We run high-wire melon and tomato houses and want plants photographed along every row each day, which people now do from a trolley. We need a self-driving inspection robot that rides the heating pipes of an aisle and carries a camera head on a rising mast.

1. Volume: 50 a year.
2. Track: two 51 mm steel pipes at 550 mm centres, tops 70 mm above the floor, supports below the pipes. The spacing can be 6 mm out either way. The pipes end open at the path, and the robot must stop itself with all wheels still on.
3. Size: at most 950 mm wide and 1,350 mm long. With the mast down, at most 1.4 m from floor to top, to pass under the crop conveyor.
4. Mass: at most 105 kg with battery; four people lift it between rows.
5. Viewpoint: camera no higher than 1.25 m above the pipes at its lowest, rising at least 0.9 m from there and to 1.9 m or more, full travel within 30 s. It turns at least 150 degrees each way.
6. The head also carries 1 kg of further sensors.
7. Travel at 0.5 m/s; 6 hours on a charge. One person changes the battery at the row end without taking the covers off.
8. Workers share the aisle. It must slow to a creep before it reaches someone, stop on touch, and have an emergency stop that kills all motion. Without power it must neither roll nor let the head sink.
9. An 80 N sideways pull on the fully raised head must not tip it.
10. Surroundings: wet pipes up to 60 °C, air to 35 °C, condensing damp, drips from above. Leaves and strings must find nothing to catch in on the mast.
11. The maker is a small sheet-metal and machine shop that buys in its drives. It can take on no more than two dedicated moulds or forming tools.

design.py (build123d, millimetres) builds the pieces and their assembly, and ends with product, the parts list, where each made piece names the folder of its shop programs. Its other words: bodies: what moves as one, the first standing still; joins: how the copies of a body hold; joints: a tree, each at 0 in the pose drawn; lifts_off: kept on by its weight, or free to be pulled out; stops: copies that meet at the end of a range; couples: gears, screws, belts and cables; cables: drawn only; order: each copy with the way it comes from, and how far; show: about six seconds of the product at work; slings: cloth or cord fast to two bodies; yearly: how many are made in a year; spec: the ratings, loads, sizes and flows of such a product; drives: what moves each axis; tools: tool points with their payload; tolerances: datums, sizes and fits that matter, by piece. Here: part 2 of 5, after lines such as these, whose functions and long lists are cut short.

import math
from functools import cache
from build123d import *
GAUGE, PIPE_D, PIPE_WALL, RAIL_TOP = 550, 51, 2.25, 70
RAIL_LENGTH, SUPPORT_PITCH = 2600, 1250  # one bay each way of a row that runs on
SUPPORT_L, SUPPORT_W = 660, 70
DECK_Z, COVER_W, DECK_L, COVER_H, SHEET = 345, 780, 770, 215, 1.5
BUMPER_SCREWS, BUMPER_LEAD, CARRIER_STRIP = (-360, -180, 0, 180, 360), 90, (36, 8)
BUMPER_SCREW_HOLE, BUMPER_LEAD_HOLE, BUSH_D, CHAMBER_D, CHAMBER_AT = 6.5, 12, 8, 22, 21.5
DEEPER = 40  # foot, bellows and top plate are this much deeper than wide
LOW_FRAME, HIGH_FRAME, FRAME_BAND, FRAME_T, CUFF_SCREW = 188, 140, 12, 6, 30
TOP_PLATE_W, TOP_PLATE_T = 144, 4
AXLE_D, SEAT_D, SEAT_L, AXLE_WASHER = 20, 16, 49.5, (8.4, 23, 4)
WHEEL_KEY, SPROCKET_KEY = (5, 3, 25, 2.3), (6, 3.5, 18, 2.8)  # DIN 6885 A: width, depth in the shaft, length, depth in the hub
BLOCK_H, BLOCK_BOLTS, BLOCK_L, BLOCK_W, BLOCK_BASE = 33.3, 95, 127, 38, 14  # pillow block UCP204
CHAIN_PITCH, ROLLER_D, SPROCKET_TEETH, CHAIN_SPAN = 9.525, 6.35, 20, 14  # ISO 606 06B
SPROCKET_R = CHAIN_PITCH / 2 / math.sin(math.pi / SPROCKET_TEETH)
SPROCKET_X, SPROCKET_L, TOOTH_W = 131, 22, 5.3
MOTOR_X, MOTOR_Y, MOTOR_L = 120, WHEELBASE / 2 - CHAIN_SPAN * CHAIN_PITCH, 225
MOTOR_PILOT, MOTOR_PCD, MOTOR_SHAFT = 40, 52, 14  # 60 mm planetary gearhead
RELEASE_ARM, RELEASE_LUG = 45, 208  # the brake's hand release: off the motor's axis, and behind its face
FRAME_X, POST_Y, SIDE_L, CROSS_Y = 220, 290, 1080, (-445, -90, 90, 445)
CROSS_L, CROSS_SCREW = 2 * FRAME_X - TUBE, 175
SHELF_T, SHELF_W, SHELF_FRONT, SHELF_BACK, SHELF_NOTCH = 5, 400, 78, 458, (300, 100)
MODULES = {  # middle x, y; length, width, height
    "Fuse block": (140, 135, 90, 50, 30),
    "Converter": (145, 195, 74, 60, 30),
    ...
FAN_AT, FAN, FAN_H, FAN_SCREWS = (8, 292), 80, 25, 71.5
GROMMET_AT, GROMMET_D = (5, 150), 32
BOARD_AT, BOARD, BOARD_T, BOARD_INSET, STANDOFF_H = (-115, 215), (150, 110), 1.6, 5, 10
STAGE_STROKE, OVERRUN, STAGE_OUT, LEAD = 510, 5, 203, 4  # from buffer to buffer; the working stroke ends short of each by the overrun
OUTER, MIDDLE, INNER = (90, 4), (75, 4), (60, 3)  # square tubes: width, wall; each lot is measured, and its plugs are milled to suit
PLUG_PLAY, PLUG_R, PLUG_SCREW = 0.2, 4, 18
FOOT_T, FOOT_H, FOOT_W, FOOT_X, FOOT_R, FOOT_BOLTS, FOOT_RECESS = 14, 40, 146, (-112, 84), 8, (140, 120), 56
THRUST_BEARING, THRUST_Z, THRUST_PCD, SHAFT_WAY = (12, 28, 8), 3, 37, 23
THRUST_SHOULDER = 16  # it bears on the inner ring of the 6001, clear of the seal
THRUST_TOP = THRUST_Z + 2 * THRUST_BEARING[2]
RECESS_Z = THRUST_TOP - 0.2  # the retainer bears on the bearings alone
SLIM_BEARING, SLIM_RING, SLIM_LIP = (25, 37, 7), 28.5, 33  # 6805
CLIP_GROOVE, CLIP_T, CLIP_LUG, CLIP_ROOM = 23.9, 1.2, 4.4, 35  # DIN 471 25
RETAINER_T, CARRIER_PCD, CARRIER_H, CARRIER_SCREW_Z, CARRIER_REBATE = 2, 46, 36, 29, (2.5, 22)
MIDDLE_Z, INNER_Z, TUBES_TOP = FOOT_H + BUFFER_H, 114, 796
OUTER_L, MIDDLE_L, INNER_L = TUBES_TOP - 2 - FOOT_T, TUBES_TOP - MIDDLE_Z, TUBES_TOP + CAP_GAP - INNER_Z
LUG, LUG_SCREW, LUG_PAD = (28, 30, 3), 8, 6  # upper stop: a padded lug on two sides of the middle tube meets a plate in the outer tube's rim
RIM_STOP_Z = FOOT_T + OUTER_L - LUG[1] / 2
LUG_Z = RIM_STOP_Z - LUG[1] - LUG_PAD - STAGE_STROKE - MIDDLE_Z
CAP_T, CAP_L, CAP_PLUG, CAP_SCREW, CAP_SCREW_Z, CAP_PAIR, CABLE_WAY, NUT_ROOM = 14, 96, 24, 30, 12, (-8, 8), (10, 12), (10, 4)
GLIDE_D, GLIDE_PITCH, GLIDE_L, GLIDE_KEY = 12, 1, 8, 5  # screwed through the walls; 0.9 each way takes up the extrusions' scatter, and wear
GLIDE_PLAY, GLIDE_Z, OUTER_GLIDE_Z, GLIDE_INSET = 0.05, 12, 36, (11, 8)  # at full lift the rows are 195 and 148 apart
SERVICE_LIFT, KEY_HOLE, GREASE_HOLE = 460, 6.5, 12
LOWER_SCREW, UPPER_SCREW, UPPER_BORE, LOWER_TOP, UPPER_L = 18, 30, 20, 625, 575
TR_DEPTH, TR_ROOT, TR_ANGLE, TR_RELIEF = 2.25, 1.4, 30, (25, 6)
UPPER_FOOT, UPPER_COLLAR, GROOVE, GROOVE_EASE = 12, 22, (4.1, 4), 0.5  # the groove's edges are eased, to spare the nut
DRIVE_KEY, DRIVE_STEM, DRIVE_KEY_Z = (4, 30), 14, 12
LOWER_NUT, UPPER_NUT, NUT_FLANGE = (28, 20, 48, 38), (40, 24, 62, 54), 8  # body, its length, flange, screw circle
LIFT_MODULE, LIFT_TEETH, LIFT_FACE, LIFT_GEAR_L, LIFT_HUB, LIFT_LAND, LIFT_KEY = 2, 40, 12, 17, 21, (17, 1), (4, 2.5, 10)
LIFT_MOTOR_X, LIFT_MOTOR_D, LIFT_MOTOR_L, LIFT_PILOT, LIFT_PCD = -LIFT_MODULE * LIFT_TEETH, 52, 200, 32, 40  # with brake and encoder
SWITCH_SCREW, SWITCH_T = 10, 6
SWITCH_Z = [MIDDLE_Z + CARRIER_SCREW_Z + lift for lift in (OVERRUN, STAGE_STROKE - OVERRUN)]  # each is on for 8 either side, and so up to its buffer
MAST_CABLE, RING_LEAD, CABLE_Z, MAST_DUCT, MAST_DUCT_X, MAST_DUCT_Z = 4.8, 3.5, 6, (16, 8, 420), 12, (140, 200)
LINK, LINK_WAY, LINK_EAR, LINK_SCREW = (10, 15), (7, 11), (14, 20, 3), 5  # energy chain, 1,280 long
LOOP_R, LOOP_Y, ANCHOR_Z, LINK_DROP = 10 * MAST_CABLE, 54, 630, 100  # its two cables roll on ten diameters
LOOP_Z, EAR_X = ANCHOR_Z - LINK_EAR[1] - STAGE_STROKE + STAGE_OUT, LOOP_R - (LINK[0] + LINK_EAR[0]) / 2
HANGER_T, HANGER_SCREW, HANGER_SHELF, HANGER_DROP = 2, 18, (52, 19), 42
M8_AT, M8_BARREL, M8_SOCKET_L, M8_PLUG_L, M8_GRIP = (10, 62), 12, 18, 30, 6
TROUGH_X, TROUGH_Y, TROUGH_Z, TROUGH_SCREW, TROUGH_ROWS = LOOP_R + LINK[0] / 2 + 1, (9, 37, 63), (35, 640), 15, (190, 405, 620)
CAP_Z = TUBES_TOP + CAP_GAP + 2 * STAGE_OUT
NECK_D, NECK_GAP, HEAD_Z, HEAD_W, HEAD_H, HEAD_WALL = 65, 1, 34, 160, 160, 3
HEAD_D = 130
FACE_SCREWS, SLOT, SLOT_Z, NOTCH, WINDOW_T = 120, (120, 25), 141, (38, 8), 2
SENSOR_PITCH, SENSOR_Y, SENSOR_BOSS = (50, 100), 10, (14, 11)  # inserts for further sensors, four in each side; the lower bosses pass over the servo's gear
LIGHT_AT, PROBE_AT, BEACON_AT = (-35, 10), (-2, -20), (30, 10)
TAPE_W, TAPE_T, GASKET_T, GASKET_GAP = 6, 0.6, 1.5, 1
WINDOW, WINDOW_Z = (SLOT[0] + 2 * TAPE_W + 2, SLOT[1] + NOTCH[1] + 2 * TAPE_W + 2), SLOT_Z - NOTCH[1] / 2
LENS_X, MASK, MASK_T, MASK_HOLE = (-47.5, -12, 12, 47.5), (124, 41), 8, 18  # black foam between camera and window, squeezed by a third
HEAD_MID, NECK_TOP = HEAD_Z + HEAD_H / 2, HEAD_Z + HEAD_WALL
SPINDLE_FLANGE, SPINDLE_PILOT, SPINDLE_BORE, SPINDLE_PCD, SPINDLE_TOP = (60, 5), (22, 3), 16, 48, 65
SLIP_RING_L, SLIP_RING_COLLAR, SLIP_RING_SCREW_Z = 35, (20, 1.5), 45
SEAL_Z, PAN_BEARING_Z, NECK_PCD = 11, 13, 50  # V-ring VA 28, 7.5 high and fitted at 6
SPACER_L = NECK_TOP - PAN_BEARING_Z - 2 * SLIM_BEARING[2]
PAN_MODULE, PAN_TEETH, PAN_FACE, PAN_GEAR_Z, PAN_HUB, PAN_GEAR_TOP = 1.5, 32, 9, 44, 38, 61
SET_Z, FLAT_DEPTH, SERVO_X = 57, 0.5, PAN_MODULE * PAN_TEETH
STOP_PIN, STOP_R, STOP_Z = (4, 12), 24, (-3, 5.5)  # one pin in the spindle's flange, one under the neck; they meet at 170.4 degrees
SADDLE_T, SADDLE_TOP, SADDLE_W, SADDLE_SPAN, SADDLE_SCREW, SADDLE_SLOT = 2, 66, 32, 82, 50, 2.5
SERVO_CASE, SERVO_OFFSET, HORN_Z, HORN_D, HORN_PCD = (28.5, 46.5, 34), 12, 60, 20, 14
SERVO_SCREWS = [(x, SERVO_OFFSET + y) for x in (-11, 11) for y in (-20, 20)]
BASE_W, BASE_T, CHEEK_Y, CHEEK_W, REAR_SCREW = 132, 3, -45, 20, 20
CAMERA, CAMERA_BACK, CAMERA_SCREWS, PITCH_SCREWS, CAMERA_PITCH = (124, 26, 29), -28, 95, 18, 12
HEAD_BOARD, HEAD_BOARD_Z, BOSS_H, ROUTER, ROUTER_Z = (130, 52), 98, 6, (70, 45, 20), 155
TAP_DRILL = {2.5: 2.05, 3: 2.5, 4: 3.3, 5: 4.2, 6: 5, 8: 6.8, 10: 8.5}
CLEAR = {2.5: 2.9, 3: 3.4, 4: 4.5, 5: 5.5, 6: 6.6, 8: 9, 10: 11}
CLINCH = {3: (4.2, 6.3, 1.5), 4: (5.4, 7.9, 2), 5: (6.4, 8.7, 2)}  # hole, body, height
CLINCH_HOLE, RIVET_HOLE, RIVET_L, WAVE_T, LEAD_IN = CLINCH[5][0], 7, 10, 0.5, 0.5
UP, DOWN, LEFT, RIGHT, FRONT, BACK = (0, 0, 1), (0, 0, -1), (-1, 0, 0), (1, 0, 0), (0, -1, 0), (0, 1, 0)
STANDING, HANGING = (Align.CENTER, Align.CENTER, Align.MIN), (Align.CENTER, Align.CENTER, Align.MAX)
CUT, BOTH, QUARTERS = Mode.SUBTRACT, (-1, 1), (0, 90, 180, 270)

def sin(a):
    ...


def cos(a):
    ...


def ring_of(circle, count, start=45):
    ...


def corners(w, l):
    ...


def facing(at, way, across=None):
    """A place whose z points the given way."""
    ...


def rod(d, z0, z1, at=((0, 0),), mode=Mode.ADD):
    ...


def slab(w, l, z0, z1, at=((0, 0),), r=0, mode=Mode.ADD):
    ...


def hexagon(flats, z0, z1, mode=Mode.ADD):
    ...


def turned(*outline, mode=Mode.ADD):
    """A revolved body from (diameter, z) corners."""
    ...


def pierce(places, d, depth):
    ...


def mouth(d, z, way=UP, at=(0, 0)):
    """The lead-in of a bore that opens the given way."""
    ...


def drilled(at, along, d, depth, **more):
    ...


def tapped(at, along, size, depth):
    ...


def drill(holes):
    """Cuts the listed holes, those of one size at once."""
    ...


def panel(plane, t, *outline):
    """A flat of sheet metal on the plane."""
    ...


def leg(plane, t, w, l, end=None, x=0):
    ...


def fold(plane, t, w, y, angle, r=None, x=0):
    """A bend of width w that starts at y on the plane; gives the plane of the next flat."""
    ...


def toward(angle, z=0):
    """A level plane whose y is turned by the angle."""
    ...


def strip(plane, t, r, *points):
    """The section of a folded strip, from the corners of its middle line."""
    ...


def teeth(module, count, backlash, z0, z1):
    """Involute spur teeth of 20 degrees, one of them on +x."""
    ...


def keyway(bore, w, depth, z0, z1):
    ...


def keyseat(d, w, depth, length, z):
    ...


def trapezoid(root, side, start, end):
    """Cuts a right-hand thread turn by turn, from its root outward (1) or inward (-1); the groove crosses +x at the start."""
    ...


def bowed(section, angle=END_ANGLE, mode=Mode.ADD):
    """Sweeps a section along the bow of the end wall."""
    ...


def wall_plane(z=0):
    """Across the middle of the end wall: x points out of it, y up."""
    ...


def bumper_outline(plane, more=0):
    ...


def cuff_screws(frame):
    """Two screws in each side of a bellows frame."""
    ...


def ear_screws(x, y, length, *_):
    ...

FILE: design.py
def shifted(spots, by):
    return [(x + by[0], y + by[1]) for x, y in spots]


BOARD_SCREWS = corners(BOARD[0] - 2 * BOARD_INSET, BOARD[1] - 2 * BOARD_INSET)
MODULE_SCREWS = [spot for module in MODULES.values() for spot in ear_screws(*module)]
FAN_HOLES = shifted(corners(FAN_SCREWS, FAN_SCREWS), FAN_AT)
SHELF_SCREWS = [(s * CROSS_SCREW, y) for y in CROSS_Y[2:] for s in BOTH]
SHELF_HOLES = [tapped((x, y, SHELF_T), DOWN, size, SHELF_T + 1.5) for size, spots in ((4, MODULE_SCREWS + FAN_HOLES), (3, shifted(BOARD_SCREWS, BOARD_AT))) for x, y in spots]


@cache
def make_electronics_shelf():
    with BuildPart() as shelf:
        with BuildSketch() as outline:
            with Locations((0, (SHELF_FRONT + SHELF_BACK) / 2)):
                Rectangle(SHELF_W, SHELF_BACK - SHELF_FRONT)
            Rectangle(SHELF_NOTCH[0], 2 * SHELF_NOTCH[1], mode=CUT)
            fillet(outline.vertices(), 5)
            with Locations(*SHELF_SCREWS):
                Circle(3.75, mode=CUT)
            with Locations(GROMMET_AT):
                Circle(GROMMET_D / 2, mode=CUT)
            for row in range(-30, 31, 10):
                with Locations((FAN_AT[0], FAN_AT[1] + row)):
                    SlotOverall(round(2 * math.sqrt((FAN / 2 - 2) ** 2 - row**2)), 6, mode=CUT)
        extrude(amount=SHELF_T)
        drill(SHELF_HOLES)
    return shelf.part


def circuit_board(size):
    with BuildPart() as board:
        slab(*size, 0, BOARD_T, r=3)
        rod(3.2, 0, BOARD_T, corners(size[0] - 2 * BOARD_INSET, size[1] - 2 * BOARD_INSET), CUT)
    return board.part


@cache
def make_motion_board():
    return circuit_board(BOARD)


@cache
def make_head_board():
    return circuit_board(HEAD_BOARD)


# Mast


def plug(tube):
    return tube[0] - 2 * tube[1] - PLUG_PLAY


def round_sides(width, z, offsets, sides=QUARTERS):
    """Places on the faces of a square, looking outward; side 0 is +x."""
    return [Rot(0, 0, side) * facing((width / 2, y, z), RIGHT, BACK) for side in sides for y in offsets]


def into(places, feature, *sizes, **more):
    return [feature(at.position, -at.z_axis.direction, *sizes, **more) for at in places]


PAIR, ACROSS, AHEAD, SERVICE_SIDES = (-PLUG_SCREW, PLUG_SCREW), (0, 180), (270,), (0, 270)
FOOT_SCREW_Z = (FOOT_T + FOOT_H) / 2


def foot_row(tube, on, z, sides=QUARTERS):
    """Places on the faces of one tube, in line with the glides that stand out of another's foot."""
    return round_sides(on[0], z, [s * (tube[0] / 2 - GLIDE_INSET[0]) for s in BOTH], sides)


def top_row(tube, on, z):
    """Places on the faces of one tube for the glides that bear on the tube within."""
    return round_sides(on[0], z, [s * (tube[0] / 2 - GLIDE_INSET[1]) for s in BOTH])


def glide_holes(tube, places):
    return into(places, drilled, GLIDE_D - GLIDE_PITCH, tube[1] + 5, tap=GLIDE_D, tap_depth=tube[1] + 2.5, pitch=GLIDE_PITCH)


def service_holes(tube, within, z):
    return into(foot_row(within, tube, z, SERVICE_SIDES), drilled, KEY_HOLE, tube[1] + 3) + into(round_sides(tube[0], z, (0,), (0,)), drilled, GREASE_HOLE, tube[1] + 5)


def sunk_holes(tube, z, pair=PAIR):
    return into(round_sides(tube[0], z, pair, ACROSS), drilled, CLEAR[4], tube[1] + 3, countersink=9.2)


OUTER_TOP, MIDDLE_TOP = top_row(MIDDLE, OUTER, TUBES_TOP - OUTER_GLIDE_Z - FOOT_T), top_row(INNER, MIDDLE, MIDDLE_L - GLIDE_Z)
MIDDLE_FOOT, INNER_FOOT = foot_row(MIDDLE, MIDDLE, GLIDE_Z), foot_row(INNER, INNER, GLIDE_Z)
RIM_STOPS, LUGS = round_sides(OUTER[0], RIM_STOP_Z - FOOT_T, (0,), ACROSS), round_sides(MIDDLE[0], LUG_Z, (0,), ACROSS)
RIM_STOP_SCREWS, LUG_SCREWS = [[at * Pos(0, s * LUG_SCREW) for at in places for s in BOTH] for places in (RIM_STOPS, LUGS)]
SWITCH_SCREWS = [at for z in SWITCH_Z for at in round_sides(OUTER[0], z - FOOT_T, (-SWITCH_SCREW, SWITCH_SCREW), AHEAD)]
ANCHOR_SCREWS = [facing((EAR_X, TROUGH_Y[2], ANCHOR_Z - LINK_EAR[1] / 2 + s * LINK_SCREW - FOOT_T), FRONT) for s in BOTH]
TROUGH_SCREWS = [facing((s * OUTER[0] / 2, TROUGH_SCREW, z - FOOT_T), (s, 0, 0)) for s in BOTH for z in TROUGH_ROWS]
SERVICE_Z = MIDDLE_Z + GLIDE_Z + SERVICE_LIFT - FOOT_T
OUTER_HOLES = glide_holes(OUTER, OUTER_TOP) + service_holes(OUTER, MIDDLE, SERVICE_Z)
OUTER_HOLES += into(round_sides(OUTER[0], FOOT_SCREW_Z - FOOT_T, PAIR) + RIM_STOP_SCREWS, drilled, CLEAR[5], OUTER[1] + 3) + into(SWITCH_SCREWS + TROUGH_SCREWS, tapped, 3, OUTER[1] + 1)
MIDDLE_HOLES = glide_holes(MIDDLE, MIDDLE_FOOT + MIDDLE_TOP) + service_holes(MIDDLE, INNER, INNER_Z + GLIDE_Z + SERVICE_LIFT - MIDDLE_Z) + sunk_holes(MIDDLE, CARRIER_SCREW_Z)
MIDDLE_HOLES += into(round_sides(MIDDLE[0], CARRIER_SCREW_Z, (0,), AHEAD), drilled, 6.1, MIDDLE[1] + 3) + into(LUG_SCREWS, tapped, 4, MIDDLE[1] + 1.5)
INNER_HOLES = glide_holes(INNER, INNER_FOOT) + sunk_holes(INNER, CARRIER_SCREW_Z) + sunk_holes(INNER, INNER_L - CAP_SCREW_Z, CAP_PAIR)


def mast_tube(size, length, holes):
    with BuildPart() as tube:
        slab(size[0], size[0], 0, length)
        slab(size[0] - 2 * size[1], size[0] - 2 * size[1], 0, length, mode=CUT)
        drill(holes)
    return tube.part


@cache
def make_outer_tube():
    return mast_tube(OUTER, OUTER_L, OUTER_HOLES)


@cache
def make_middle_tube():
    return mast_tube(MIDDLE, MIDDLE_L, MIDDLE_HOLES)


@cache
def make_inner_tube():
    return mast_tube(INNER, INNER_L, INNER_HOLES)


GLIDE_OUTSIDE = [(GLIDE_D - 1.6, GLIDE_L), (GLIDE_D, GLIDE_L - 0.8), (GLIDE_D, 0.8), (GLIDE_D - 1.6, 0)]


@cache
def make_glide():
    """A threaded plug that slides on either face, and takes a hexagon key from either end."""
    with BuildPart() as glide:
        turned((0, GLIDE_L), *GLIDE_OUTSIDE, (0, 0))
        hexagon(GLIDE_KEY, 0, GLIDE_L, CUT)
    return glide.part


LUG_HOLES = [drilled((0, s * LUG_SCREW, LUG[2]), DOWN, CLEAR[4], LUG[2] + 2, countersink=9.2) for s in BOTH]
RIM_STOP_HOLES = [tapped((0, s * LUG_SCREW, LUG[2]), DOWN, 5, LUG[2] + 2) for s in BOTH]


def stop_plate(holes):
    with BuildPart() as plate:
        slab(*LUG[:2], 0, LUG[2], r=1)
        drill(holes)
    return plate.part


@cache
def make_stop_lug():
    return stop_plate(LUG_HOLES)


@cache
def make_lift_stop():
    return stop_plate(RIM_STOP_HOLES)


@cache
def make_chain_trough():
    """With the outer tube's back it forms the shaft in which the energy chain hangs; it widens from the tube to the chain's loop."""
    near, far, (front, slant, back) = (OUTER[0] + SHEET) / 2, TROUGH_X + SHEET / 2, TROUGH_Y
    half = [(near, front), (near, slant), (far, slant + far - near), (far, back + SHEET / 2)]
    with BuildPart() as trough:
        extrude(strip(Plane.XY.offset(TROUGH_Z[0] - FOOT_T), SHEET, SHEET, *half, *[(-x, y) for x, y in half[::-1]]), TROUGH_Z[1] - TROUGH_Z[0], dir=UP)
        pierce(TROUGH_SCREWS, CLEAR[3] + 0.2, 2 * SHEET)
        pierce(ANCHOR_SCREWS, CLINCH[3][0], 2 * SHEET)
        pierce(foot_row(MIDDLE, OUTER, SERVICE_Z, (0,))[1:], KEY_HOLE, 2 * SHEET)
    return trough.part


HANGER_FACE = Plane((0, CAP_L / 2, 0), RIGHT, BACK)
HANGER_SCREWS = [facing((s * HANGER_SCREW, CAP_L / 2, CAP_T / 2), BACK) for s in BOTH]
LINK_SCREWS = [facing((-EAR_X, CAP_L / 2 + HANGER_T, s * LINK_SCREW - LINK_DROP - LINK_EAR[1] / 2), BACK) for s in BOTH]
HANGER_HOLES = into(LINK_SCREWS, tapped, 3, HANGER_T + 1.5)
M8_SPOTS = [(s * M8_AT[0], M8_AT[1]) for s in BOTH]


@cache
def make_chain_hanger():
    """A plate on the mast cap's back, drawn from the cap's origin. Its leg carries the energy chain, and its shelf the sockets of the chain's two cables."""
    side, notch, top, bend, foot = HANGER_SHELF[0] / 2, CABLE_WAY[0] / 2 + 3, 1 - CAP_T, HANGER_DROP - HANGER_T, LINK_DROP + LINK_EAR[1]
    outer, inner = [-EAR_X + s * (LINK_EAR[0] / 2 - 1) for s in BOTH]
    with BuildPart() as hanger:
        head = [(outer, top), (-notch, top), (-notch, 0), (notch, 0), (notch, top), (side, top)]
        panel(HANGER_FACE, HANGER_T, *head, (side, bend), (-side, bend), (-side, bend - 3), (inner, bend - 3), (inner, foot), (outer, foot))
        leg(fold(HANGER_FACE, HANGER_T, 2 * side, bend, 90), HANGER_T, *HANGER_SHELF)
        pierce(HANGER_SCREWS, CLEAR[4], 2 * HANGER_T)
        rod(8.3, -HANGER_DROP - HANGER_T, -HANGER_DROP, M8_SPOTS, CUT)
        drill(HANGER_HOLES)
    return hanger.part


LIFT_MOTOR_SCREWS = shifted(ring_of(LIFT_PCD, 4), (LIFT_MOTOR_X, 0))
FOOT_TOP_HOLES = [tapped((x, y, RECESS_Z), DOWN, 3, 8) for x, y in ring_of(THRUST_PCD, 3, 0)]
FOOT_SIDE_HOLES = into(round_sides(plug(OUTER), FOOT_SCREW_Z, PAIR), tapped, 5, 10)
PILOT_DEPTH, COUNTERBORE = 3, (10, 6)


@cache
def make_column_foot():
    with BuildPart() as foot:
        slab(FOOT_X[1] - FOOT_X[0], FOOT_W, 0, FOOT_T, [(sum(FOOT_X) / 2, 0)], FOOT_R)
        slab(plug(OUTER), plug(OUTER), FOOT_T, FOOT_H, r=PLUG_R)
        chamfer(foot.edges().group_by(Axis.Z)[-1], LEAD_IN)
        rod(FOOT_RECESS, RECESS_Z, FOOT_H, mode=CUT)
        rod(THRUST_BEARING[1], THRUST_Z, RECESS_Z, mode=CUT)
        rod(SHAFT_WAY, 0, FOOT_T, [(0, 0), (LIFT_MOTOR_X, 0)], CUT)
        rod(LIFT_PILOT, FOOT_T - PILOT_DEPTH, FOOT_T, [(LIFT_MOTOR_X, 0)], CUT)
        mouth(THRUST_BEARING[1], RECESS_Z)
        mouth(LIFT_PILOT, FOOT_T, at=(LIFT_MOTOR_X, 0))
        rod(CLEAR[5], 0, FOOT_T, LIFT_MOTOR_SCREWS, CUT)
        rod(COUNTERBORE[0], 0, COUNTERBORE[1], LIFT_MOTOR_SCREWS, CUT)
        rod(CLEAR[8], 0, FOOT_T, corners(*FOOT_BOLTS), CUT)
        drill(FOOT_TOP_HOLES + FOOT_SIDE_HOLES)
    return foot.part


def retainer(bore, circle):
    with BuildPart() as ring:
        rod(circle + 9, 0, RETAINER_T)
        rod(bore, 0, RETAINER_T, mode=CUT)
        rod(CLEAR[3] + 0.2, 0, RETAINER_T, ring_of(circle, 3, 0), CUT)
    return ring.part


@cache
def make_thrust_retainer():
    return retainer(SHAFT_WAY, THRUST_PCD)


@cache
def make_carrier_retainer():
    return retainer(SLIM_LIP, CARRIER_PCD)


def carrier_holes(tube, nut):
    """For the nut's flange from below, and for the tube from the sides."""
    return [tapped((x, y, 0), UP, 4, 10) for x, y in ring_of(nut[3], 4)], into(round_sides(plug(tube), CARRIER_SCREW_Z, PAIR, ACROSS), tapped, 4, 10)


CARRIER_TOP_HOLES = [tapped((x, y, CARRIER_H), DOWN, 3, 8) for x, y in ring_of(CARRIER_PCD, 3, 0)]
CARRIER_SEAT_Z = CARRIER_H - SLIM_BEARING[2]


def carrier_block(tube):
    """Rebated at its foot, where the glides stand into the tube."""
    slab(*[plug(tube) - 2 * CARRIER_REBATE[0]] * 2, 0, CARRIER_REBATE[1], r=PLUG_R)
    slab(plug(tube), plug(tube), CARRIER_REBATE[1], CARRIER_H, r=PLUG_R)


@cache
def make_middle_carrier():
    with BuildPart() as carrier:
        carrier_block(MIDDLE)
        chamfer(carrier.edges().group_by(Axis.Z)[-1], LEAD_IN)
        rod(LOWER_NUT[0], 0, CARRIER_H, mode=CUT)
        rod(CLIP_ROOM, LOWER_NUT[1] + 2, CARRIER_H, mode=CUT)
        rod(SLIM_BEARING[1], CARRIER_SEAT_Z, CARRIER_H, mode=CUT)
        mouth(SLIM_BEARING[1], CARRIER_H)
        mouth(LOWER_NUT[0], 0, DOWN)
        drill(sum(carrier_holes(MIDDLE, LOWER_NUT), CARRIER_TOP_HOLES))
    return carrier.part


@cache
def make_inner_carrier():
    with BuildPart() as carrier:
        carrier_block(INNER)
        chamfer(carrier.edges().group_by(Axis.Z)[-1], LEAD_IN)
        rod(UPPER_NUT[0], 0, CARRIER_H, mode=CUT)
        mouth(UPPER_NUT[0], 0, DOWN)
        drill(sum(carrier_holes(INNER, UPPER_NUT), []))
    return carrier.part


CAP_TOP_HOLES = [drilled((x, y, CAP_T), DOWN, TAP_DRILL[5], CAP_T + 2, tap=5, tap_depth=10) for x, y in corners(2 * CAP_SCREW, 2 * CAP_SCREW)]
CAP_SIDE_HOLES = into(round_sides(plug(INNER), -CAP_SCREW_Z, CAP_PAIR, ACROSS), tapped, 4, 11) + into(HANGER_SCREWS, tapped, 4, 10)


@cache
def make_mast_cap():
    """The slip ring's leads are laid into its open channel as the top plate comes down."""
    with BuildPart() as cap:
        slab(MIDDLE[0], CAP_L, 0, CAP_T, r=PLUG_R)
        slab(plug(INNER), plug(INNER), -CAP_PLUG, 0, r=PLUG_R)
        chamfer(cap.edges().group_by(Axis.Z)[0], LEAD_IN)
        rod(SPINDLE_PILOT[0], CAP_T - CABLE_WAY[1], CAP_T, mode=CUT)
        slab(CABLE_WAY[0], CAP_L / 2, CAP_T - CABLE_WAY[1], CAP_T, [(0, CAP_L / 4)], mode=CUT)
        rod(NUT_ROOM[0], CAP_T - NUT_ROOM[1], CAP_T, ring_of(SPINDLE_PCD, 4), CUT)
        mouth(SPINDLE_PILOT[0], CAP_T)
        drill(CAP_TOP_HOLES + CAP_SIDE_HOLES)
    return cap.part


@cache
def make_top_plate():
    """The spindle is screwed to it alone, so that it lifts off the cap with pan unit and head."""
    with BuildPart() as plate:
        slab(TOP_PLATE_W, TOP_PLATE_W + DEEPER, -TOP_PLATE_T, 0, r=4)
        rod(SPINDLE_PILOT[0] + 0.3, -TOP_PLATE_T, 0, mode=CUT)
        rod(CLEAR[4] + 0.3, -TOP_PLATE_T, 0, cuff_screws(HIGH_FRAME) + [(0, STOP_R)], CUT)
        rod(CLINCH[4][0], -TOP_PLATE_T, 0, ring_of(SPINDLE_PCD, 4), CUT)
        rod(CLEAR[5], -TOP_PLATE_T, 0, corners(2 * CAP_SCREW, 2 * CAP_SCREW), CUT)
    return plate.part


LIFT_BACKLASH, LIFT_KEYWAY = 0.15, 1.8


@cache
def make_lift_gear():
    """One on the screw, one on the motor, greased. The hub ends in a land for the bearing's inner ring, or the motor shaft's shoulder."""
    with BuildPart() as gear:
        teeth(LIFT_MODULE, LIFT_TEETH, LIFT_BACKLASH, 0, LIFT_FACE)
        rod(LIFT_HUB, LIFT_FACE, LIFT_GEAR_L - LIFT_LAND[1])
        rod(LIFT_LAND[0], LIFT_FACE, LIFT_GEAR_L)
        turned((0, 0), (THRUST_BEARING[0], 0), (THRUST_BEARING[0], LIFT_GEAR_L - 0.4), (THRUST_BEARING[0] + 0.8, LIFT_GEAR_L), (0, LIFT_GEAR_L), mode=CUT)
        keyway(THRUST_BEARING[0], LIFT_KEY[0], LIFT_KEYWAY, 0, LIFT_GEAR_L)
    return gear.part


# Telescopic screw: the lower screw lifts the middle tube, and turns the hollow upper screw by a key that slides in its groove.
# The upper screw and its nut are cut on the lathe. The slender lower screw is rolled, and comes with its nut from a maker of lead screws;
# the journal is turned from its core. Their thread, ISO 2904 Tr 18 x 4, is drawn plain

LIFT_SHAFT_END = THRUST_Z - LIFT_GEAR_L + 0.5
LIFT_KEY_Z = LIFT_SHAFT_END + 2 + LIFT_KEY[2] / 2
LOWER_THREAD_Z = THRUST_TOP + (LOWER_SCREW - THRUST_SHOULDER) / 2
JOURNAL = [(THRUST_BEARING[0] - 1, LIFT_SHAFT_END), (THRUST_BEARING[0], LIFT_SHAFT_END + 0.5), (THRUST_BEARING[0], THRUST_TOP), (THRUST_SHOULDER, THRUST_TOP), (LOWER_SCREW, LOWER_THREAD_Z)]
LOWER_TIP, GROOVE_Z = [(LOWER_SCREW - 5, LOWER_TOP), (LOWER_SCREW, LOWER_TOP - 2.5)], MIDDLE_Z + CARRIER_H - UPPER_FOOT
LOWER_HOLE = tapped((0, 0, LIFT_SHAFT_END), UP, 5, 14)


@cache
def make_lower_screw():
    edge = math.sqrt(LOWER_SCREW**2 - GROOVE[0] ** 2) / 2
    with BuildPart() as screw:
        turned((0, LIFT_SHAFT_END), *JOURNAL, *LOWER_TIP[::-1], (0, LOWER_TOP))
        keyseat(THRUST_BEARING[0], *LIFT_KEY, LIFT_KEY_Z)
        keyseat(LOWER_SCREW, *GROOVE, 2 * (LOWER_TOP - GROOVE_Z), LOWER_TOP)
        with BuildSketch(Plane((edge + 1, 0, LOWER_TOP), UP, LEFT)):
            SlotOverall(2 * (LOWER_TOP - GROOVE_Z + GROOVE_EASE + 1), GROOVE[0] + 2 * (GROOVE_EASE + 1))
        extrude(amount=GROOVE_EASE + 1, taper=45, mode=CUT)
        drill([LOWER_HOLE])
    return screw.part


CLIP_Z = -SLIM_BEARING[2] - CLIP_T - 0.1
UPPER_SEAT = [(SLIM_BEARING[0] - 1, -UPPER_FOOT), (SLIM_BEARING[0], 0.5 - UPPER_FOOT), (SLIM_BEARING[0], 0), (SLIM_RING, 0), (SLIM_RING, 3), (UPPER_SCREW, 3)]
UPPER_TIP = [(UPPER_SCREW - 5, UPPER_L), (UPPER_SCREW, UPPER_L - 2.5)]
KEY_WINDOW = (DRIVE_KEY[0] + 0.1, DRIVE_STEM + DRIVE_KEY[0])
UPPER_CORE, THREAD_Z = UPPER_SCREW - 2 * TR_DEPTH, UPPER_COLLAR + TR_RELIEF[1] / 2
RELIEF_END = UPPER_COLLAR + TR_RELIEF[1]
THREAD_CHAMFER = [(TR_RELIEF[0], RELIEF_END), (UPPER_SCREW, RELIEF_END + (UPPER_SCREW - TR_RELIEF[0]) / 2)]  # 45 degrees from below the root, so the last turn ends blunt


@cache
def make_upper_screw():
    """Its origin is the shoulder on the carrier's bearing; the window in its plain collar takes the drive key."""
    with BuildPart() as screw:
        turned((UPPER_BORE, -UPPER_FOOT), *UPPER_SEAT, *UPPER_TIP[::-1], (UPPER_BORE, UPPER_L))
        turned((CLIP_GROOVE, CLIP_Z), (SLIM_RING, CLIP_Z), (SLIM_RING, -SLIM_BEARING[2]), (CLIP_GROOVE, -SLIM_BEARING[2]), mode=CUT)
        with BuildSketch(Plane((0, 0, DRIVE_KEY_Z), UP, RIGHT)):
            SlotOverall(*KEY_WINDOW[::-1])
        extrude(amount=UPPER_SCREW, mode=CUT)
        turned((TR_RELIEF[0], UPPER_COLLAR), (UPPER_SCREW, UPPER_COLLAR), *THREAD_CHAMFER[::-1], mode=CUT)
        trapezoid(UPPER_CORE, 1, THREAD_Z, UPPER_L + LEAD / 2)
    return screw.part


@cache
def make_drive_key():
    """It goes in from the bore, and the lower screw shuts it in; its blade spans seven threads. x is the radius."""
    floor, back = LOWER_SCREW / 2 - GROOVE[1] + 0.3, math.sqrt(UPPER_BORE**2 - DRIVE_KEY[0] ** 2) / 2
    half = [(floor, DRIVE_KEY[1] / 2 - 1.5), (floor + 1.5, DRIVE_KEY[1] / 2), (back, DRIVE_KEY[1] / 2), (back, DRIVE_STEM / 2), (UPPER_SCREW / 2 - 1, DRIVE_STEM / 2)]
    with BuildPart() as key:
        panel(Plane.XY, DRIVE_KEY[0], *half, *[(x, -y) for x, y in half[::-1]])
    return key.part


def nut_outside(nut):
    return [(nut[0] - 1, nut[1]), (nut[0] - 0.05, nut[1] - 0.5), (nut[0] - 0.05, 0), (nut[2], 0), (nut[2], -NUT_FLANGE)]


def nut_holes(nut):
    return [drilled((x, y, -NUT_FLANGE), UP, CLEAR[4], NUT_FLANGE + 2) for x, y in ring_of(nut[3], 4)]


NUT_CORE = UPPER_SCREW - LEAD
NUT_ROOT = NUT_CORE + 2 * TR_DEPTH
NUT_BORE = [(NUT_CORE + 5, UPPER_NUT[1]), (NUT_CORE, UPPER_NUT[1] - 2.5), (NUT_CORE, 2.5 - NUT_FLANGE), (NUT_CORE + 5, -NUT_FLANGE)]
NUT_THREAD_Z = (THREAD_Z + LEAD / 2 + MIDDLE_Z + CARRIER_H - INNER_Z - STAGE_OUT) % LEAD - NUT_FLANGE - LEAD  # its groove lies on the screw's tooth


@cache
def make_upper_nut():
    with BuildPart() as nut:
        turned(*nut_outside(UPPER_NUT), *NUT_BORE[::-1])
        trapezoid(NUT_ROOT, -1, NUT_THREAD_Z, UPPER_NUT[1] + LEAD / 2)
        drill(nut_holes(UPPER_NUT))
    return nut.part


# Pan unit: the spindle and its gear stand still, the neck and head turn round them

SPINDLE_FIT = SLIM_BEARING[0]
SPINDLE_OUTSIDE = [(SPINDLE_FIT - 1.2, SPINDLE_TOP), (SPINDLE_FIT, SPINDLE_TOP - 0.6), (SPINDLE_FIT, PAN_BEARING_Z), (SLIM_RING, PAN_BEARING_Z), (SLIM_RING, SPINDLE_FLANGE[1]), SPINDLE_FLANGE, (SPINDLE_FLANGE[0], 0)]
SPINDLE_UNDER = [(SPINDLE_PILOT[0] - 1, -SPINDLE_PILOT[1]), (SPINDLE_PILOT[0], 0.5 - SPINDLE_PILOT[1]), (SPINDLE_PILOT[0], 0)]
SPINDLE_HOLES = [drilled((x, y, SPINDLE_FLANGE[1]), DOWN, CLEAR[4], SPINDLE_FLANGE[1] + 2, countersink=9.2) for x, y in ring_of(SPINDLE_PCD, 4)]
SPINDLE_HOLES += [drilled((0, STOP_R, SPINDLE_FLANGE[1]), DOWN, STOP_PIN[0], SPINDLE_FLANGE[1] + 2)]
SPINDLE_HOLES += [drilled((0, 0, z), way, SPINDLE_BORE, 2, countersink=SPINDLE_BORE + 2 * LEAD_IN) for z, way in ((SPINDLE_TOP, DOWN), (-SPINDLE_PILOT[1], UP))]
SPINDLE_HOLES += [tapped((0, SPINDLE_FIT / 2, SLIP_RING_SCREW_Z), FRONT, 3, 6)]
FLAT_W = 6


@cache
def make_spindle():
    with BuildPart() as spindle:
        turned(*SPINDLE_OUTSIDE, *SPINDLE_UNDER[::-1], (SPINDLE_BORE, -SPINDLE_PILOT[1]), (SPINDLE_BORE, SPINDLE_TOP))
        turned((CLIP_GROOVE, PAN_GEAR_TOP), (SLIM_RING, PAN_GEAR_TOP), (SLIM_RING, PAN_GEAR_TOP + CLIP_T + 0.1), (CLIP_GROOVE, PAN_GEAR_TOP + CLIP_T + 0.1), mode=CUT)
        slab(SPINDLE_FIT, 2 * FLAT_DEPTH, SET_Z - FLAT_W / 2, SET_Z + FLAT_W / 2, [(0, -SPINDLE_FIT / 2)], mode=CUT)
        drill(SPINDLE_HOLES)
    return spindle.part


NECK_SEAT = [(SLIM_BEARING[1] + 1, NECK_TOP), (SLIM_BEARING[1], NECK_TOP - 0.5), (SLIM_BEARING[1], PAN_BEARING_Z), (SLIM_LIP, PAN_BEARING_Z), (SLIM_LIP, SEAL_Z)]
NECK_SKIRT = SPINDLE_FLANGE[0] + 1
NECK_HOLES = [tapped((x, y, NECK_TOP), DOWN, 4, 10) for x, y in ring_of(NECK_PCD, 4)] + [drilled((0, -STOP_R, SEAL_Z), UP, STOP_PIN[0], STOP_Z[1] + STOP_PIN[1] - SEAL_Z + 1.5)]


@cache
def make_neck():
    with BuildPart() as neck:
        turned(*NECK_SEAT, (NECK_SKIRT, SEAL_Z), (NECK_SKIRT, NECK_GAP), (NECK_D, NECK_GAP), (NECK_D, NECK_TOP - 0.5), (NECK_D - 1, NECK_TOP))
        drill(NECK_HOLES)
    return neck.part

SPACER_D = SLIM_BEARING[1] - 0.2


@cache
def make_bearing_spacer():
    with BuildPart() as spacer:
        rod(SPACER_D, 0, SPACER_L)
        rod(SLIM_LIP, 0, SPACER_L, mode=CUT)
    return spacer.part


SLEEVE_BORE, SLEEVE_D, SLEEVE_EASE = SPINDLE_FIT + 0.2, SLIM_LIP - 0.6, 2.5
SLEEVE_END = [(SLIM_RING, 0), (SLEEVE_D, SLEEVE_EASE)]


@cache
def make_inner_spacer():
    """Between the inner rings; the outer spacer centres it until the spindle is through."""
    with BuildPart() as spacer:
        turned((SLEEVE_BORE, 0), *SLEEVE_END, *[(d, SPACER_L - z) for d, z in SLEEVE_END[::-1]], (SLEEVE_BORE, SPACER_L))
        mouth(SLEEVE_BORE, 0, DOWN)
        mouth(SLEEVE_BORE, SPACER_L)
    return spacer.part


PAN_BACKLASH, PAN_BORE = 0.1, SPINDLE_FIT + 0.03
PAN_GEAR_HOLES = [tapped((0, -PAN_HUB / 2, SET_Z), BACK, 5, 8.5)]


@cache
def make_pan_gear():
    with BuildPart() as gear:
        teeth(PAN_MODULE, PAN_TEETH, PAN_BACKLASH, PAN_GEAR_Z, PAN_GEAR_Z + PAN_FACE)
        rod(SLIM_RING, NECK_TOP, PAN_GEAR_Z)
        rod(PAN_HUB, PAN_GEAR_Z + PAN_FACE, PAN_GEAR_TOP)
        rod(PAN_BORE, NECK_TOP, PAN_GEAR_TOP, mode=CUT)
        drill(PAN_GEAR_HOLES)
    return gear.part


SERVO_GEAR_HOLES = [drilled((x, y, HORN_Z), DOWN, CLEAR[2.5], HORN_Z - PAN_GEAR_Z + 2) for x, y in ring_of(HORN_PCD, 4)]
HORN_PILOT = 6


@cache
def make_servo_gear():
    with BuildPart() as gear:
        teeth(PAN_MODULE, PAN_TEETH, PAN_BACKLASH, PAN_GEAR_Z, PAN_GEAR_Z + PAN_FACE)
        rod(HORN_D + 2, PAN_GEAR_Z + PAN_FACE, HORN_Z)
        rod(HORN_PILOT, PAN_GEAR_Z, HORN_Z, mode=CUT)
        drill(SERVO_GEAR_HOLES)
    return gear.part


# Head

BASE_TOP, INSIDE_Y = NECK_TOP + BASE_T, HEAD_D / 2 - HEAD_WALL
TAB_Z, CHEEK_X = HEAD_MID - FACE_SCREWS / 2, BASE_W / 2 + BASE_T
PITCH_Z = [SLOT_Z + s * PITCH_SCREWS / 2 for s in BOTH]
BASE_NUTS = [facing((s * x, end * (INSIDE_Y - BASE_T), TAB_Z), (0, -end, 0)) for end, x in ((-1, FACE_SCREWS / 2), (1, REAR_SCREW)) for s in BOTH]
BASE_HOLES = [tapped((SERVO_X, s * SADDLE_SCREW, BASE_TOP), DOWN, 3, BASE_T + 1.5) for s in BOTH]


@cache
def make_head_base():
    half, start = INSIDE_Y - 2 * BASE_T, BASE_TOP + BASE_T
    with BuildPart() as base:
        slab(BASE_W, 2 * half, NECK_TOP, BASE_TOP)
        leg(fold(toward(0, NECK_TOP), BASE_T, 3 * REAR_SCREW, half, 90), BASE_T, 3 * REAR_SCREW, TAB_Z + 9 - start)
        for s in BOTH:
            tab = s * (BASE_W / 2 - 9)
            leg(fold(toward(180, NECK_TOP), BASE_T, 18, half, 90, x=tab), BASE_T, 18, TAB_Z + 9 - start, x=tab)
            leg(fold(toward(90 * s, NECK_TOP), BASE_T, CHEEK_W, BASE_W / 2, 90, x=s * CHEEK_Y), BASE_T, CHEEK_W, PITCH_Z[1] + 8 - start, x=s * CHEEK_Y)
        with BuildSketch(Plane.YZ):
            with Locations((CHEEK_Y, PITCH_Z[1])):
                Circle(CLEAR[3] / 2)
            with BuildLine(mode=Mode.PRIVATE) as swing:
                CenterArc((CHEEK_Y, PITCH_Z[1]), PITCH_SCREWS, -90 - CAMERA_PITCH, 2 * CAMERA_PITCH)
            SlotArc(swing.wire(), CLEAR[3])
        extrude(amount=HEAD_W / 2, both=True, mode=CUT)
        rod(SLIM_LIP, NECK_TOP, BASE_TOP, mode=CUT)
        rod(CLEAR[4], NECK_TOP, BASE_TOP, ring_of(NECK_PCD, 4), CUT)
        pierce(BASE_NUTS, CLINCH_HOLE, BASE_T)
        drill(BASE_HOLES)
    return base.part


SADDLE_HOLES = [drilled((x, y, SADDLE_TOP), DOWN, CLEAR[2.5], SADDLE_T + 2) for x, y in SERVO_SCREWS]


@cache
def make_servo_saddle():
    foot, top, side = BASE_TOP + SADDLE_T / 2, SADDLE_TOP - SADDLE_T / 2, SADDLE_SPAN / 2
    with BuildPart() as saddle:
        extrude(strip(Plane.YZ, SADDLE_T, SADDLE_T, (-SADDLE_SCREW - 5.5, foot), (-side, foot), (-side, top), (side, top), (side, foot), (SADDLE_SCREW + 5.5, foot)), SADDLE_W / 2, both=True)
        rod(HORN_D + 1.5, HORN_Z, SADDLE_TOP, mode=CUT)
        drill(SADDLE_HOLES)
        # Slots set the gears' centre distance
        with BuildSketch(Plane.XY.offset(BASE_TOP)):
            with Locations(*[(0, s * SADDLE_SCREW) for s in BOTH]):
                SlotCenterToCenter(SADDLE_SLOT, CLEAR[3] + 0.2)
        extrude(amount=SADDLE_T, mode=CUT)
    return saddle.part


CRADLE_HOLES = [tapped((s * CHEEK_X, CHEEK_Y, z), (-s, 0, 0), 3, BASE_T + 1.5) for s in BOTH for z in PITCH_Z]


@cache
def make_camera_cradle():
    side, back = CHEEK_X - BASE_T / 2, CAMERA_BACK + BASE_T / 2
    with BuildPart() as cradle:
        extrude(strip(Plane.XY.offset(SLOT_Z), BASE_T, BASE_T, (-side, CHEEK_Y - 8), (-side, back), (side, back), (side, CHEEK_Y - 8)), 16, both=True)
        with BuildSketch(Plane.XZ.offset(-back)):
            with Locations(*[(s * CAMERA_SCREWS / 2, SLOT_Z) for s in BOTH]):
                Circle(CLEAR[4] / 2)
            with Locations((0, SLOT_Z)):
                SlotOverall(44, 16)
        extrude(amount=BASE_T, both=True, mode=CUT)
        drill(CRADLE_HOLES)
    return cradle.part


def on_rear_wall(x, z):
    return facing((x, INSIDE_Y - BOSS_H, z), FRONT, RIGHT)


HEAD_BOARD_SCREWS = [on_rear_wall(x, HEAD_BOARD_Z + z) for x, z in corners(HEAD_BOARD[0] - 2 * BOARD_INSET, HEAD_BOARD[1] - 2 * BOARD_INSET)]
ROUTER_SCREWS = [on_rear_wall(x, z) for x, z in ear_screws(0, ROUTER_Z, ROUTER[0])]
FACE_INSERTS = [facing((s * FACE_SCREWS / 2, -INSIDE_Y, HEAD_MID + FACE_SCREWS / 2), FRONT) for s in BOTH]
SENSOR_INSERTS = [facing((s * HEAD_W / 2, SENSOR_Y + y, HEAD_MID + z), (s, 0, 0)) for s in BOTH for y, z in corners(*SENSOR_PITCH)]
ROOF_HOLES = ((LIGHT_AT, 8.4), (PROBE_AT, 8.4), (BEACON_AT, 12.4))


@cache
def make_head_housing():
    """Open in front; it slides on from behind, its floor slotted for the neck."""
    front, roof = Plane((0, -INSIDE_Y, HEAD_MID), RIGHT, FRONT), HEAD_Z + HEAD_H
    with BuildPart() as housing:
        with BuildSketch(front):
            RectangleRounded(HEAD_W, HEAD_H, 4)
        extrude(amount=HEAD_WALL - HEAD_D)
        fillet(housing.edges().group_by(Axis.Y)[-1], 3)
        with BuildSketch(front):
            RectangleRounded(HEAD_W - 2 * HEAD_WALL, HEAD_H - 2 * HEAD_WALL, 1.5)
        extrude(amount=-2 * INSIDE_Y, mode=CUT)
        with BuildSketch(front):
            for s in BOTH:
                with Locations((s * FACE_SCREWS / 2, FACE_SCREWS / 2)):
                    Circle(7)
                    Rectangle(4, (HEAD_H - FACE_SCREWS) / 2 - 1, align=(Align.CENTER, Align.MIN))
                    Rectangle(4, (HEAD_W - FACE_SCREWS) / 2 - 1, rotation=-90 * s, align=(Align.CENTER, Align.MIN))
        extrude(amount=-16)
        # The rim stands back for the gasket; the face plate seats on bosses and tabs
        with BuildSketch(front):
            Rectangle(HEAD_W, HEAD_H)
            RectangleRounded(HEAD_W - 2 * HEAD_WALL, HEAD_H - 2 * HEAD_WALL, 1.5, mode=CUT)
        extrude(amount=-GASKET_GAP, mode=CUT)
        with Locations(*HEAD_BOARD_SCREWS, *ROUTER_SCREWS):
            Cylinder(4.5, BOSS_H, align=HANGING)
            Cylinder(2, BOSS_H, align=HANGING, mode=CUT)
        pierce(FACE_INSERTS, 6, 16)
        with Locations(*[at * Pos(0, 0, -1) for at in SENSOR_INSERTS]):
            Cylinder(SENSOR_BOSS[0] / 2, SENSOR_BOSS[1] - 1, align=HANGING)
        pierce(SENSOR_INSERTS, 6, SENSOR_BOSS[1] - 2)
        rod(NECK_D + 1, HEAD_Z, NECK_TOP, mode=CUT)
        slab(NECK_D + 1, INSIDE_Y, HEAD_Z, NECK_TOP, [(0, -INSIDE_Y / 2)], mode=CUT)
        slab(CLEAR[3] + 2 * SADDLE_SLOT, INSIDE_Y + SADDLE_SCREW + 5, NECK_TOP - 1, NECK_TOP, [(SERVO_X, (SADDLE_SCREW + 5 - INSIDE_Y) / 2)], mode=CUT)  # way for the saddle screws' tips
        pierce([facing((s * REAR_SCREW, INSIDE_Y, TAB_Z), BACK) for s in BOTH], 6, HEAD_WALL)
        for at, d in ROOF_HOLES:
            rod(d, roof - HEAD_WALL, roof, [at], CUT)
    return housing.part


@cache
def make_face_plate():
    with BuildPart() as face:
        with BuildSketch():
            RectangleRounded(HEAD_W, HEAD_H, 4)
            with Locations((0, SLOT_Z - HEAD_MID)):
                RectangleRounded(*SLOT, 1.5, mode=CUT)
            with Locations((0, SLOT_Z - HEAD_MID - SLOT[1] / 2)):
                RectangleRounded(NOTCH[0], 2 * NOTCH[1], 1.5, mode=CUT)
            with Locations(*corners(FACE_SCREWS, FACE_SCREWS)):
                Circle(3, mode=CUT)
        extrude(amount=HEAD_WALL)
    return face.part


@cache
def make_camera_window():
    with BuildPart() as window:
        slab(*WINDOW, -WINDOW_T, 0, r=3)
    return window.part


@cache
def make_lens_mask():
    """It keeps the camera's emitter from shining back off the window into its lenses."""
    with BuildPart() as mask:
        slab(*MASK, -MASK_T, 0, r=3)
        rod(MASK_HOLE, -MASK_T, 0, [(x, SLOT_Z - WINDOW_Z) for x in LENS_X], CUT)
    return mask.part


# Bought parts


@cache
def make_rail():
    with BuildPart() as pipe:
        rod(PIPE_D, -RAIL_LENGTH / 2, RAIL_LENGTH / 2)
        rod(PIPE_D - 2 * PIPE_WALL, -RAIL_LENGTH / 2, RAIL_LENGTH / 2, mode=CUT)
    return pipe.part


@cache
def make_rail_support():
    high, side = RAIL_TOP - PIPE_D - 3, SUPPORT_W / 2
    with BuildPart() as support:
        extrude(strip(Plane.YZ, 1.5, 2, (-side, high), (10 - side, high), (10 - side, 0.75), (side - 10, 0.75), (side - 10, high), (side, high)), SUPPORT_L / 2, both=True)
        slab(PIPE_D + 8, 12, 1, RAIL_TOP - PIPE_D / 2 - 4, [(s * GAUGE / 2, 0) for s in BOTH])
        pierce([facing((s * GAUGE / 2, 0, RAIL_TOP - PIPE_D / 2), BACK) for s in BOTH], PIPE_D, side)
    return support.part


@cache
def make_bumper():
    with BuildPart() as bumper:
        with BuildSketch(wall_plane(), mode=Mode.PRIVATE) as section:
            add(bumper_outline(Plane.XY))
            Rectangle(CARRIER_STRIP[1], CARRIER_STRIP[0] + 0.4, align=(Align.MIN, Align.CENTER), mode=CUT)
            with Locations((CHAMBER_AT, 0)):
                Circle(CHAMBER_D / 2, mode=CUT)
            with Locations(*[(CHAMBER_AT - 7, s * 17) for s in BOTH]):
                Circle(4, mode=CUT)
        bowed(section.sketch)
    return bumper.part


@cache
def make_pillow_block():
    """Its axis is z and its sole looks toward +y."""
    with BuildPart() as block:
        with BuildSketch():
            Circle(32)
            Polygon((-30, 0), (30, 0), (36, BLOCK_H), (-36, BLOCK_H), align=None)
        extrude(amount=11, both=True)
        with BuildSketch(Plane((0, BLOCK_H, 0), RIGHT, FRONT)):
            RectangleRounded(BLOCK_L, BLOCK_W, 10)
            with Locations(*[(s * BLOCK_BOLTS / 2, 0) for s in BOTH]):
                SlotOverall(17, 12, mode=CUT)
        extrude(amount=BLOCK_BASE)
        turned((0, -12), (46, -12), (46, -8), (28.4, -8), (28.4, -4), (38, -4), (38, 4), (28.4, 4), (28.4, 8), (46, 8), (46, 12), (0, 12), mode=CUT)
    return block.part


RING_SCREWS = [Rot(0, 0, a) * facing((AXLE_D / 2 + 6, 0, 14), RIGHT) for a in (210, 330)]


@cache
def make_pillow_block_ring():
    with BuildPart() as ring:
        turned((AXLE_D, -12.7), (28.3, -12.7), (28.3, -3.95), (37.9, -3.95), (37.9, 3.95), (28.3, 3.95), (28.3, 18.3), (AXLE_D, 18.3))
        pierce(RING_SCREWS, 6, 8)
    return ring.part


SPROCKET_SCREW = facing((22, 0, 8), RIGHT)


def sprocket(bore, key, depth):
    with BuildPart() as wheel:
        with BuildSketch(Plane.XY.offset(SPROCKET_L - TOOTH_W)):
            Circle(SPROCKET_R + 2.2)
            with PolarLocations(SPROCKET_R, SPROCKET_TEETH):
                Circle(ROLLER_D / 2 + 0.03, mode=CUT)
                Polygon((-1.4, -2.85), (3, -4.7), (3, 4.7), (-1.4, 2.85), align=None, mode=CUT)
        extrude(amount=TOOTH_W)
        rod(44, 0, SPROCKET_L - TOOTH_W)
        rod(bore, 0, SPROCKET_L, mode=CUT)
        keyway(bore, key, depth, 0, SPROCKET_L)
        pierce([Rot(0, 0, 180) * SPROCKET_SCREW], 5, 17)
    return wheel.part


@cache
def make_axle_sprocket():
    return sprocket(AXLE_D, SPROCKET_KEY[0], SPROCKET_KEY[3])


@cache
def make_motor_sprocket():
    return sprocket(MOTOR_SHAFT, 5, 2.3)


@cache
def make_chain():
    """Its side plates are drawn as two closed bands"""
    span, half = CHAIN_SPAN * CHAIN_PITCH, SPROCKET_TEETH // 2
    side = [(k * CHAIN_PITCH - span / 2, -SPROCKET_R) for k in range(CHAIN_SPAN)] + [(span / 2 + SPROCKET_R * sin(180 * k / half), -SPROCKET_R * cos(180 * k / half)) for k in range(half)]
    pins = side + [(-x, -y) for x, y in side]
    with BuildPart() as chain:
        with BuildSketch(Plane.XY.offset(2.9), Plane.XY.offset(-5.3)):
            SlotCenterToCenter(span, 2 * SPROCKET_R + 8.2)
            SlotCenterToCenter(span, 2 * SPROCKET_R - 8.2, mode=CUT)
        extrude(amount=2.4)
        rod(ROLLER_D, -2.9, 2.9, pins)
        rod(3.3, -6.5, 6.5, pins)
    return chain.part


@cache
def make_travel_motor():
    """Gearhead, motor, brake and encoder, from the face back."""
    with BuildPart() as motor:
        rod(MOTOR_PILOT, 0, 3)
        rod(60, -62, 0)
        slab(60, 60, -165, -62, r=8)
        rod(58, -200, -165)
        rod(52, -MOTOR_L, -200)
        slab(70, 14, -MOTOR_L + 30, -MOTOR_L + 50)
        slab(12, 28, -185, -181, [(0, 7 - RELEASE_ARM)])
        slab(12, 28, -RELEASE_LUG, -200, [(0, 7 - RELEASE_ARM)])
        rod(2, -200, -185, [(0, -RELEASE_ARM)])
        turned((0, 3), (17.1, 3), (17.1, -10), (30, -10), (30, -20), (0, -20), mode=CUT)
        rod(5, -10, 0, ring_of(MOTOR_PCD, 4), CUT)
    return motor.part


@cache
def make_travel_motor_shaft():
    end = SPROCKET_X + SPROCKET_L - MOTOR_X
    with BuildPart() as shaft:
        turned((0, end), (MOTOR_SHAFT, end), (MOTOR_SHAFT, end - SPROCKET_L), (17, end - SPROCKET_L), (17, -10.05), (29.9, -10.05), (29.9, -19.95), (0, -19.95))
        slab(5, 5, end - SPROCKET_L + 2, end - 2, [(MOTOR_SHAFT / 2 - 0.5, 0)])
    return shaft.part


@cache
def make_lift_motor():
    """It stands on z = 0 with its shaft down."""
    with BuildPart() as motor:
        turned((0, -2.5), (LIFT_PILOT - 0.04, -2.5), (LIFT_PILOT - 0.04, 0), (LIFT_MOTOR_D, 0), (LIFT_MOTOR_D, 58), (LIFT_MOTOR_D - 2, 58), (LIFT_MOTOR_D - 2, 140), (44, 140), (44, LIFT_MOTOR_L), (0, LIFT_MOTOR_L))
        turned((0, -2.5), (15.1, -2.5), (15.1, 8), (26, 8), (26, 16), (0, 16), mode=CUT)
        rod(5, 0, 10, ring_of(LIFT_PCD, 4), CUT)
    return motor.part


@cache
def make_lift_motor_shaft():
    end, shoulder = LIFT_SHAFT_END - FOOT_T, THRUST_Z - FOOT_T
    with BuildPart() as shaft:
        turned((5, end), (THRUST_BEARING[0], end), (THRUST_BEARING[0], shoulder), (15, shoulder), (15, 8.05), (25.9, 8.05), (25.9, 15.95), (0, 15.95), (0, end + 14), (5, end + 14))
        slab(3, LIFT_KEY[0], end + 2, end + 2 + LIFT_KEY[2], [(THRUST_BEARING[0] / 2, 0)])
    return shaft.part


@cache
def make_lower_nut():
    with BuildPart() as nut:
        turned((LOWER_SCREW, LOWER_NUT[1]), *nut_outside(LOWER_NUT), (LOWER_SCREW, -NUT_FLANGE))
        drill(nut_holes(LOWER_NUT))
    return nut.part


@cache
def make_limit_switch():
    with BuildPart() as switch:
        slab(2 * SWITCH_SCREW + 10, 14, 0, SWITCH_T - 1, r=2)
        slab(12, 14, 0, SWITCH_T)
        rod(CLEAR[3], 0, SWITCH_T, [(s * SWITCH_SCREW, 0) for s in BOTH], CUT)
    return switch.part


@cache
def make_energy_chain():
    """It hangs by one ear from the hanger, and rises again to the trough's back. Its links are drawn as one hollow band"""
    ends = ((-1, CAP_Z - LINK_DROP, CAP_L / 2 + HANGER_T + LINK_EAR[2] / 2), (1, ANCHOR_Z, TROUGH_Y[2] - LINK_EAR[2] / 2))
    with BuildPart() as chain:
        for (high, wide), mode in ((LINK, Mode.ADD), (LINK_WAY, CUT)):
            with BuildSketch(Plane.XZ.offset(-LOOP_Y)):
                with Locations((0, LOOP_Z)):
                    Circle(LOOP_R + high / 2)
                    Circle(LOOP_R - high / 2, mode=CUT)
                    Rectangle(4 * LOOP_R, 2 * LOOP_R, align=(Align.CENTER, Align.MIN), mode=CUT)
                for s, top, _ in ends:
                    with Locations((s * LOOP_R, LOOP_Z)):
                        Rectangle(high, top - LOOP_Z, align=(Align.CENTER, Align.MIN))
            extrude(amount=wide / 2, both=True, mode=mode)
        for s, top, y in ends:
            slab(LINK_EAR[0], LINK_EAR[2], top - LINK_EAR[1], top, [(s * EAR_X, y)])
        pierce([Pos(0, 0, CAP_Z) * at for at in LINK_SCREWS] + [Pos(0, 0, FOOT_T) * at for at in ANCHOR_SCREWS], CLEAR[3], LINK_EAR[2])
    return chain.part


@cache
def make_mast_duct():
    """Its back is y = 0."""
    wide, deep, length = MAST_DUCT
    with BuildPart() as duct:
        slab(wide, deep, 0, length, [(0, deep / 2)], 1)
        slab(wide - 2, deep - 2, 0, length, [(0, deep / 2)], mode=CUT)
    return duct.part


@cache
def make_mast_socket():
    """Moulded on its cable; its collar is z = 0."""
    with BuildPart() as socket:
        turned((0, M8_BARREL), (8, M8_BARREL), (8, 0), (11, 0), (11, -4), (9, -4), (7, -M8_SOCKET_L), (0, -M8_SOCKET_L))
    return socket.part
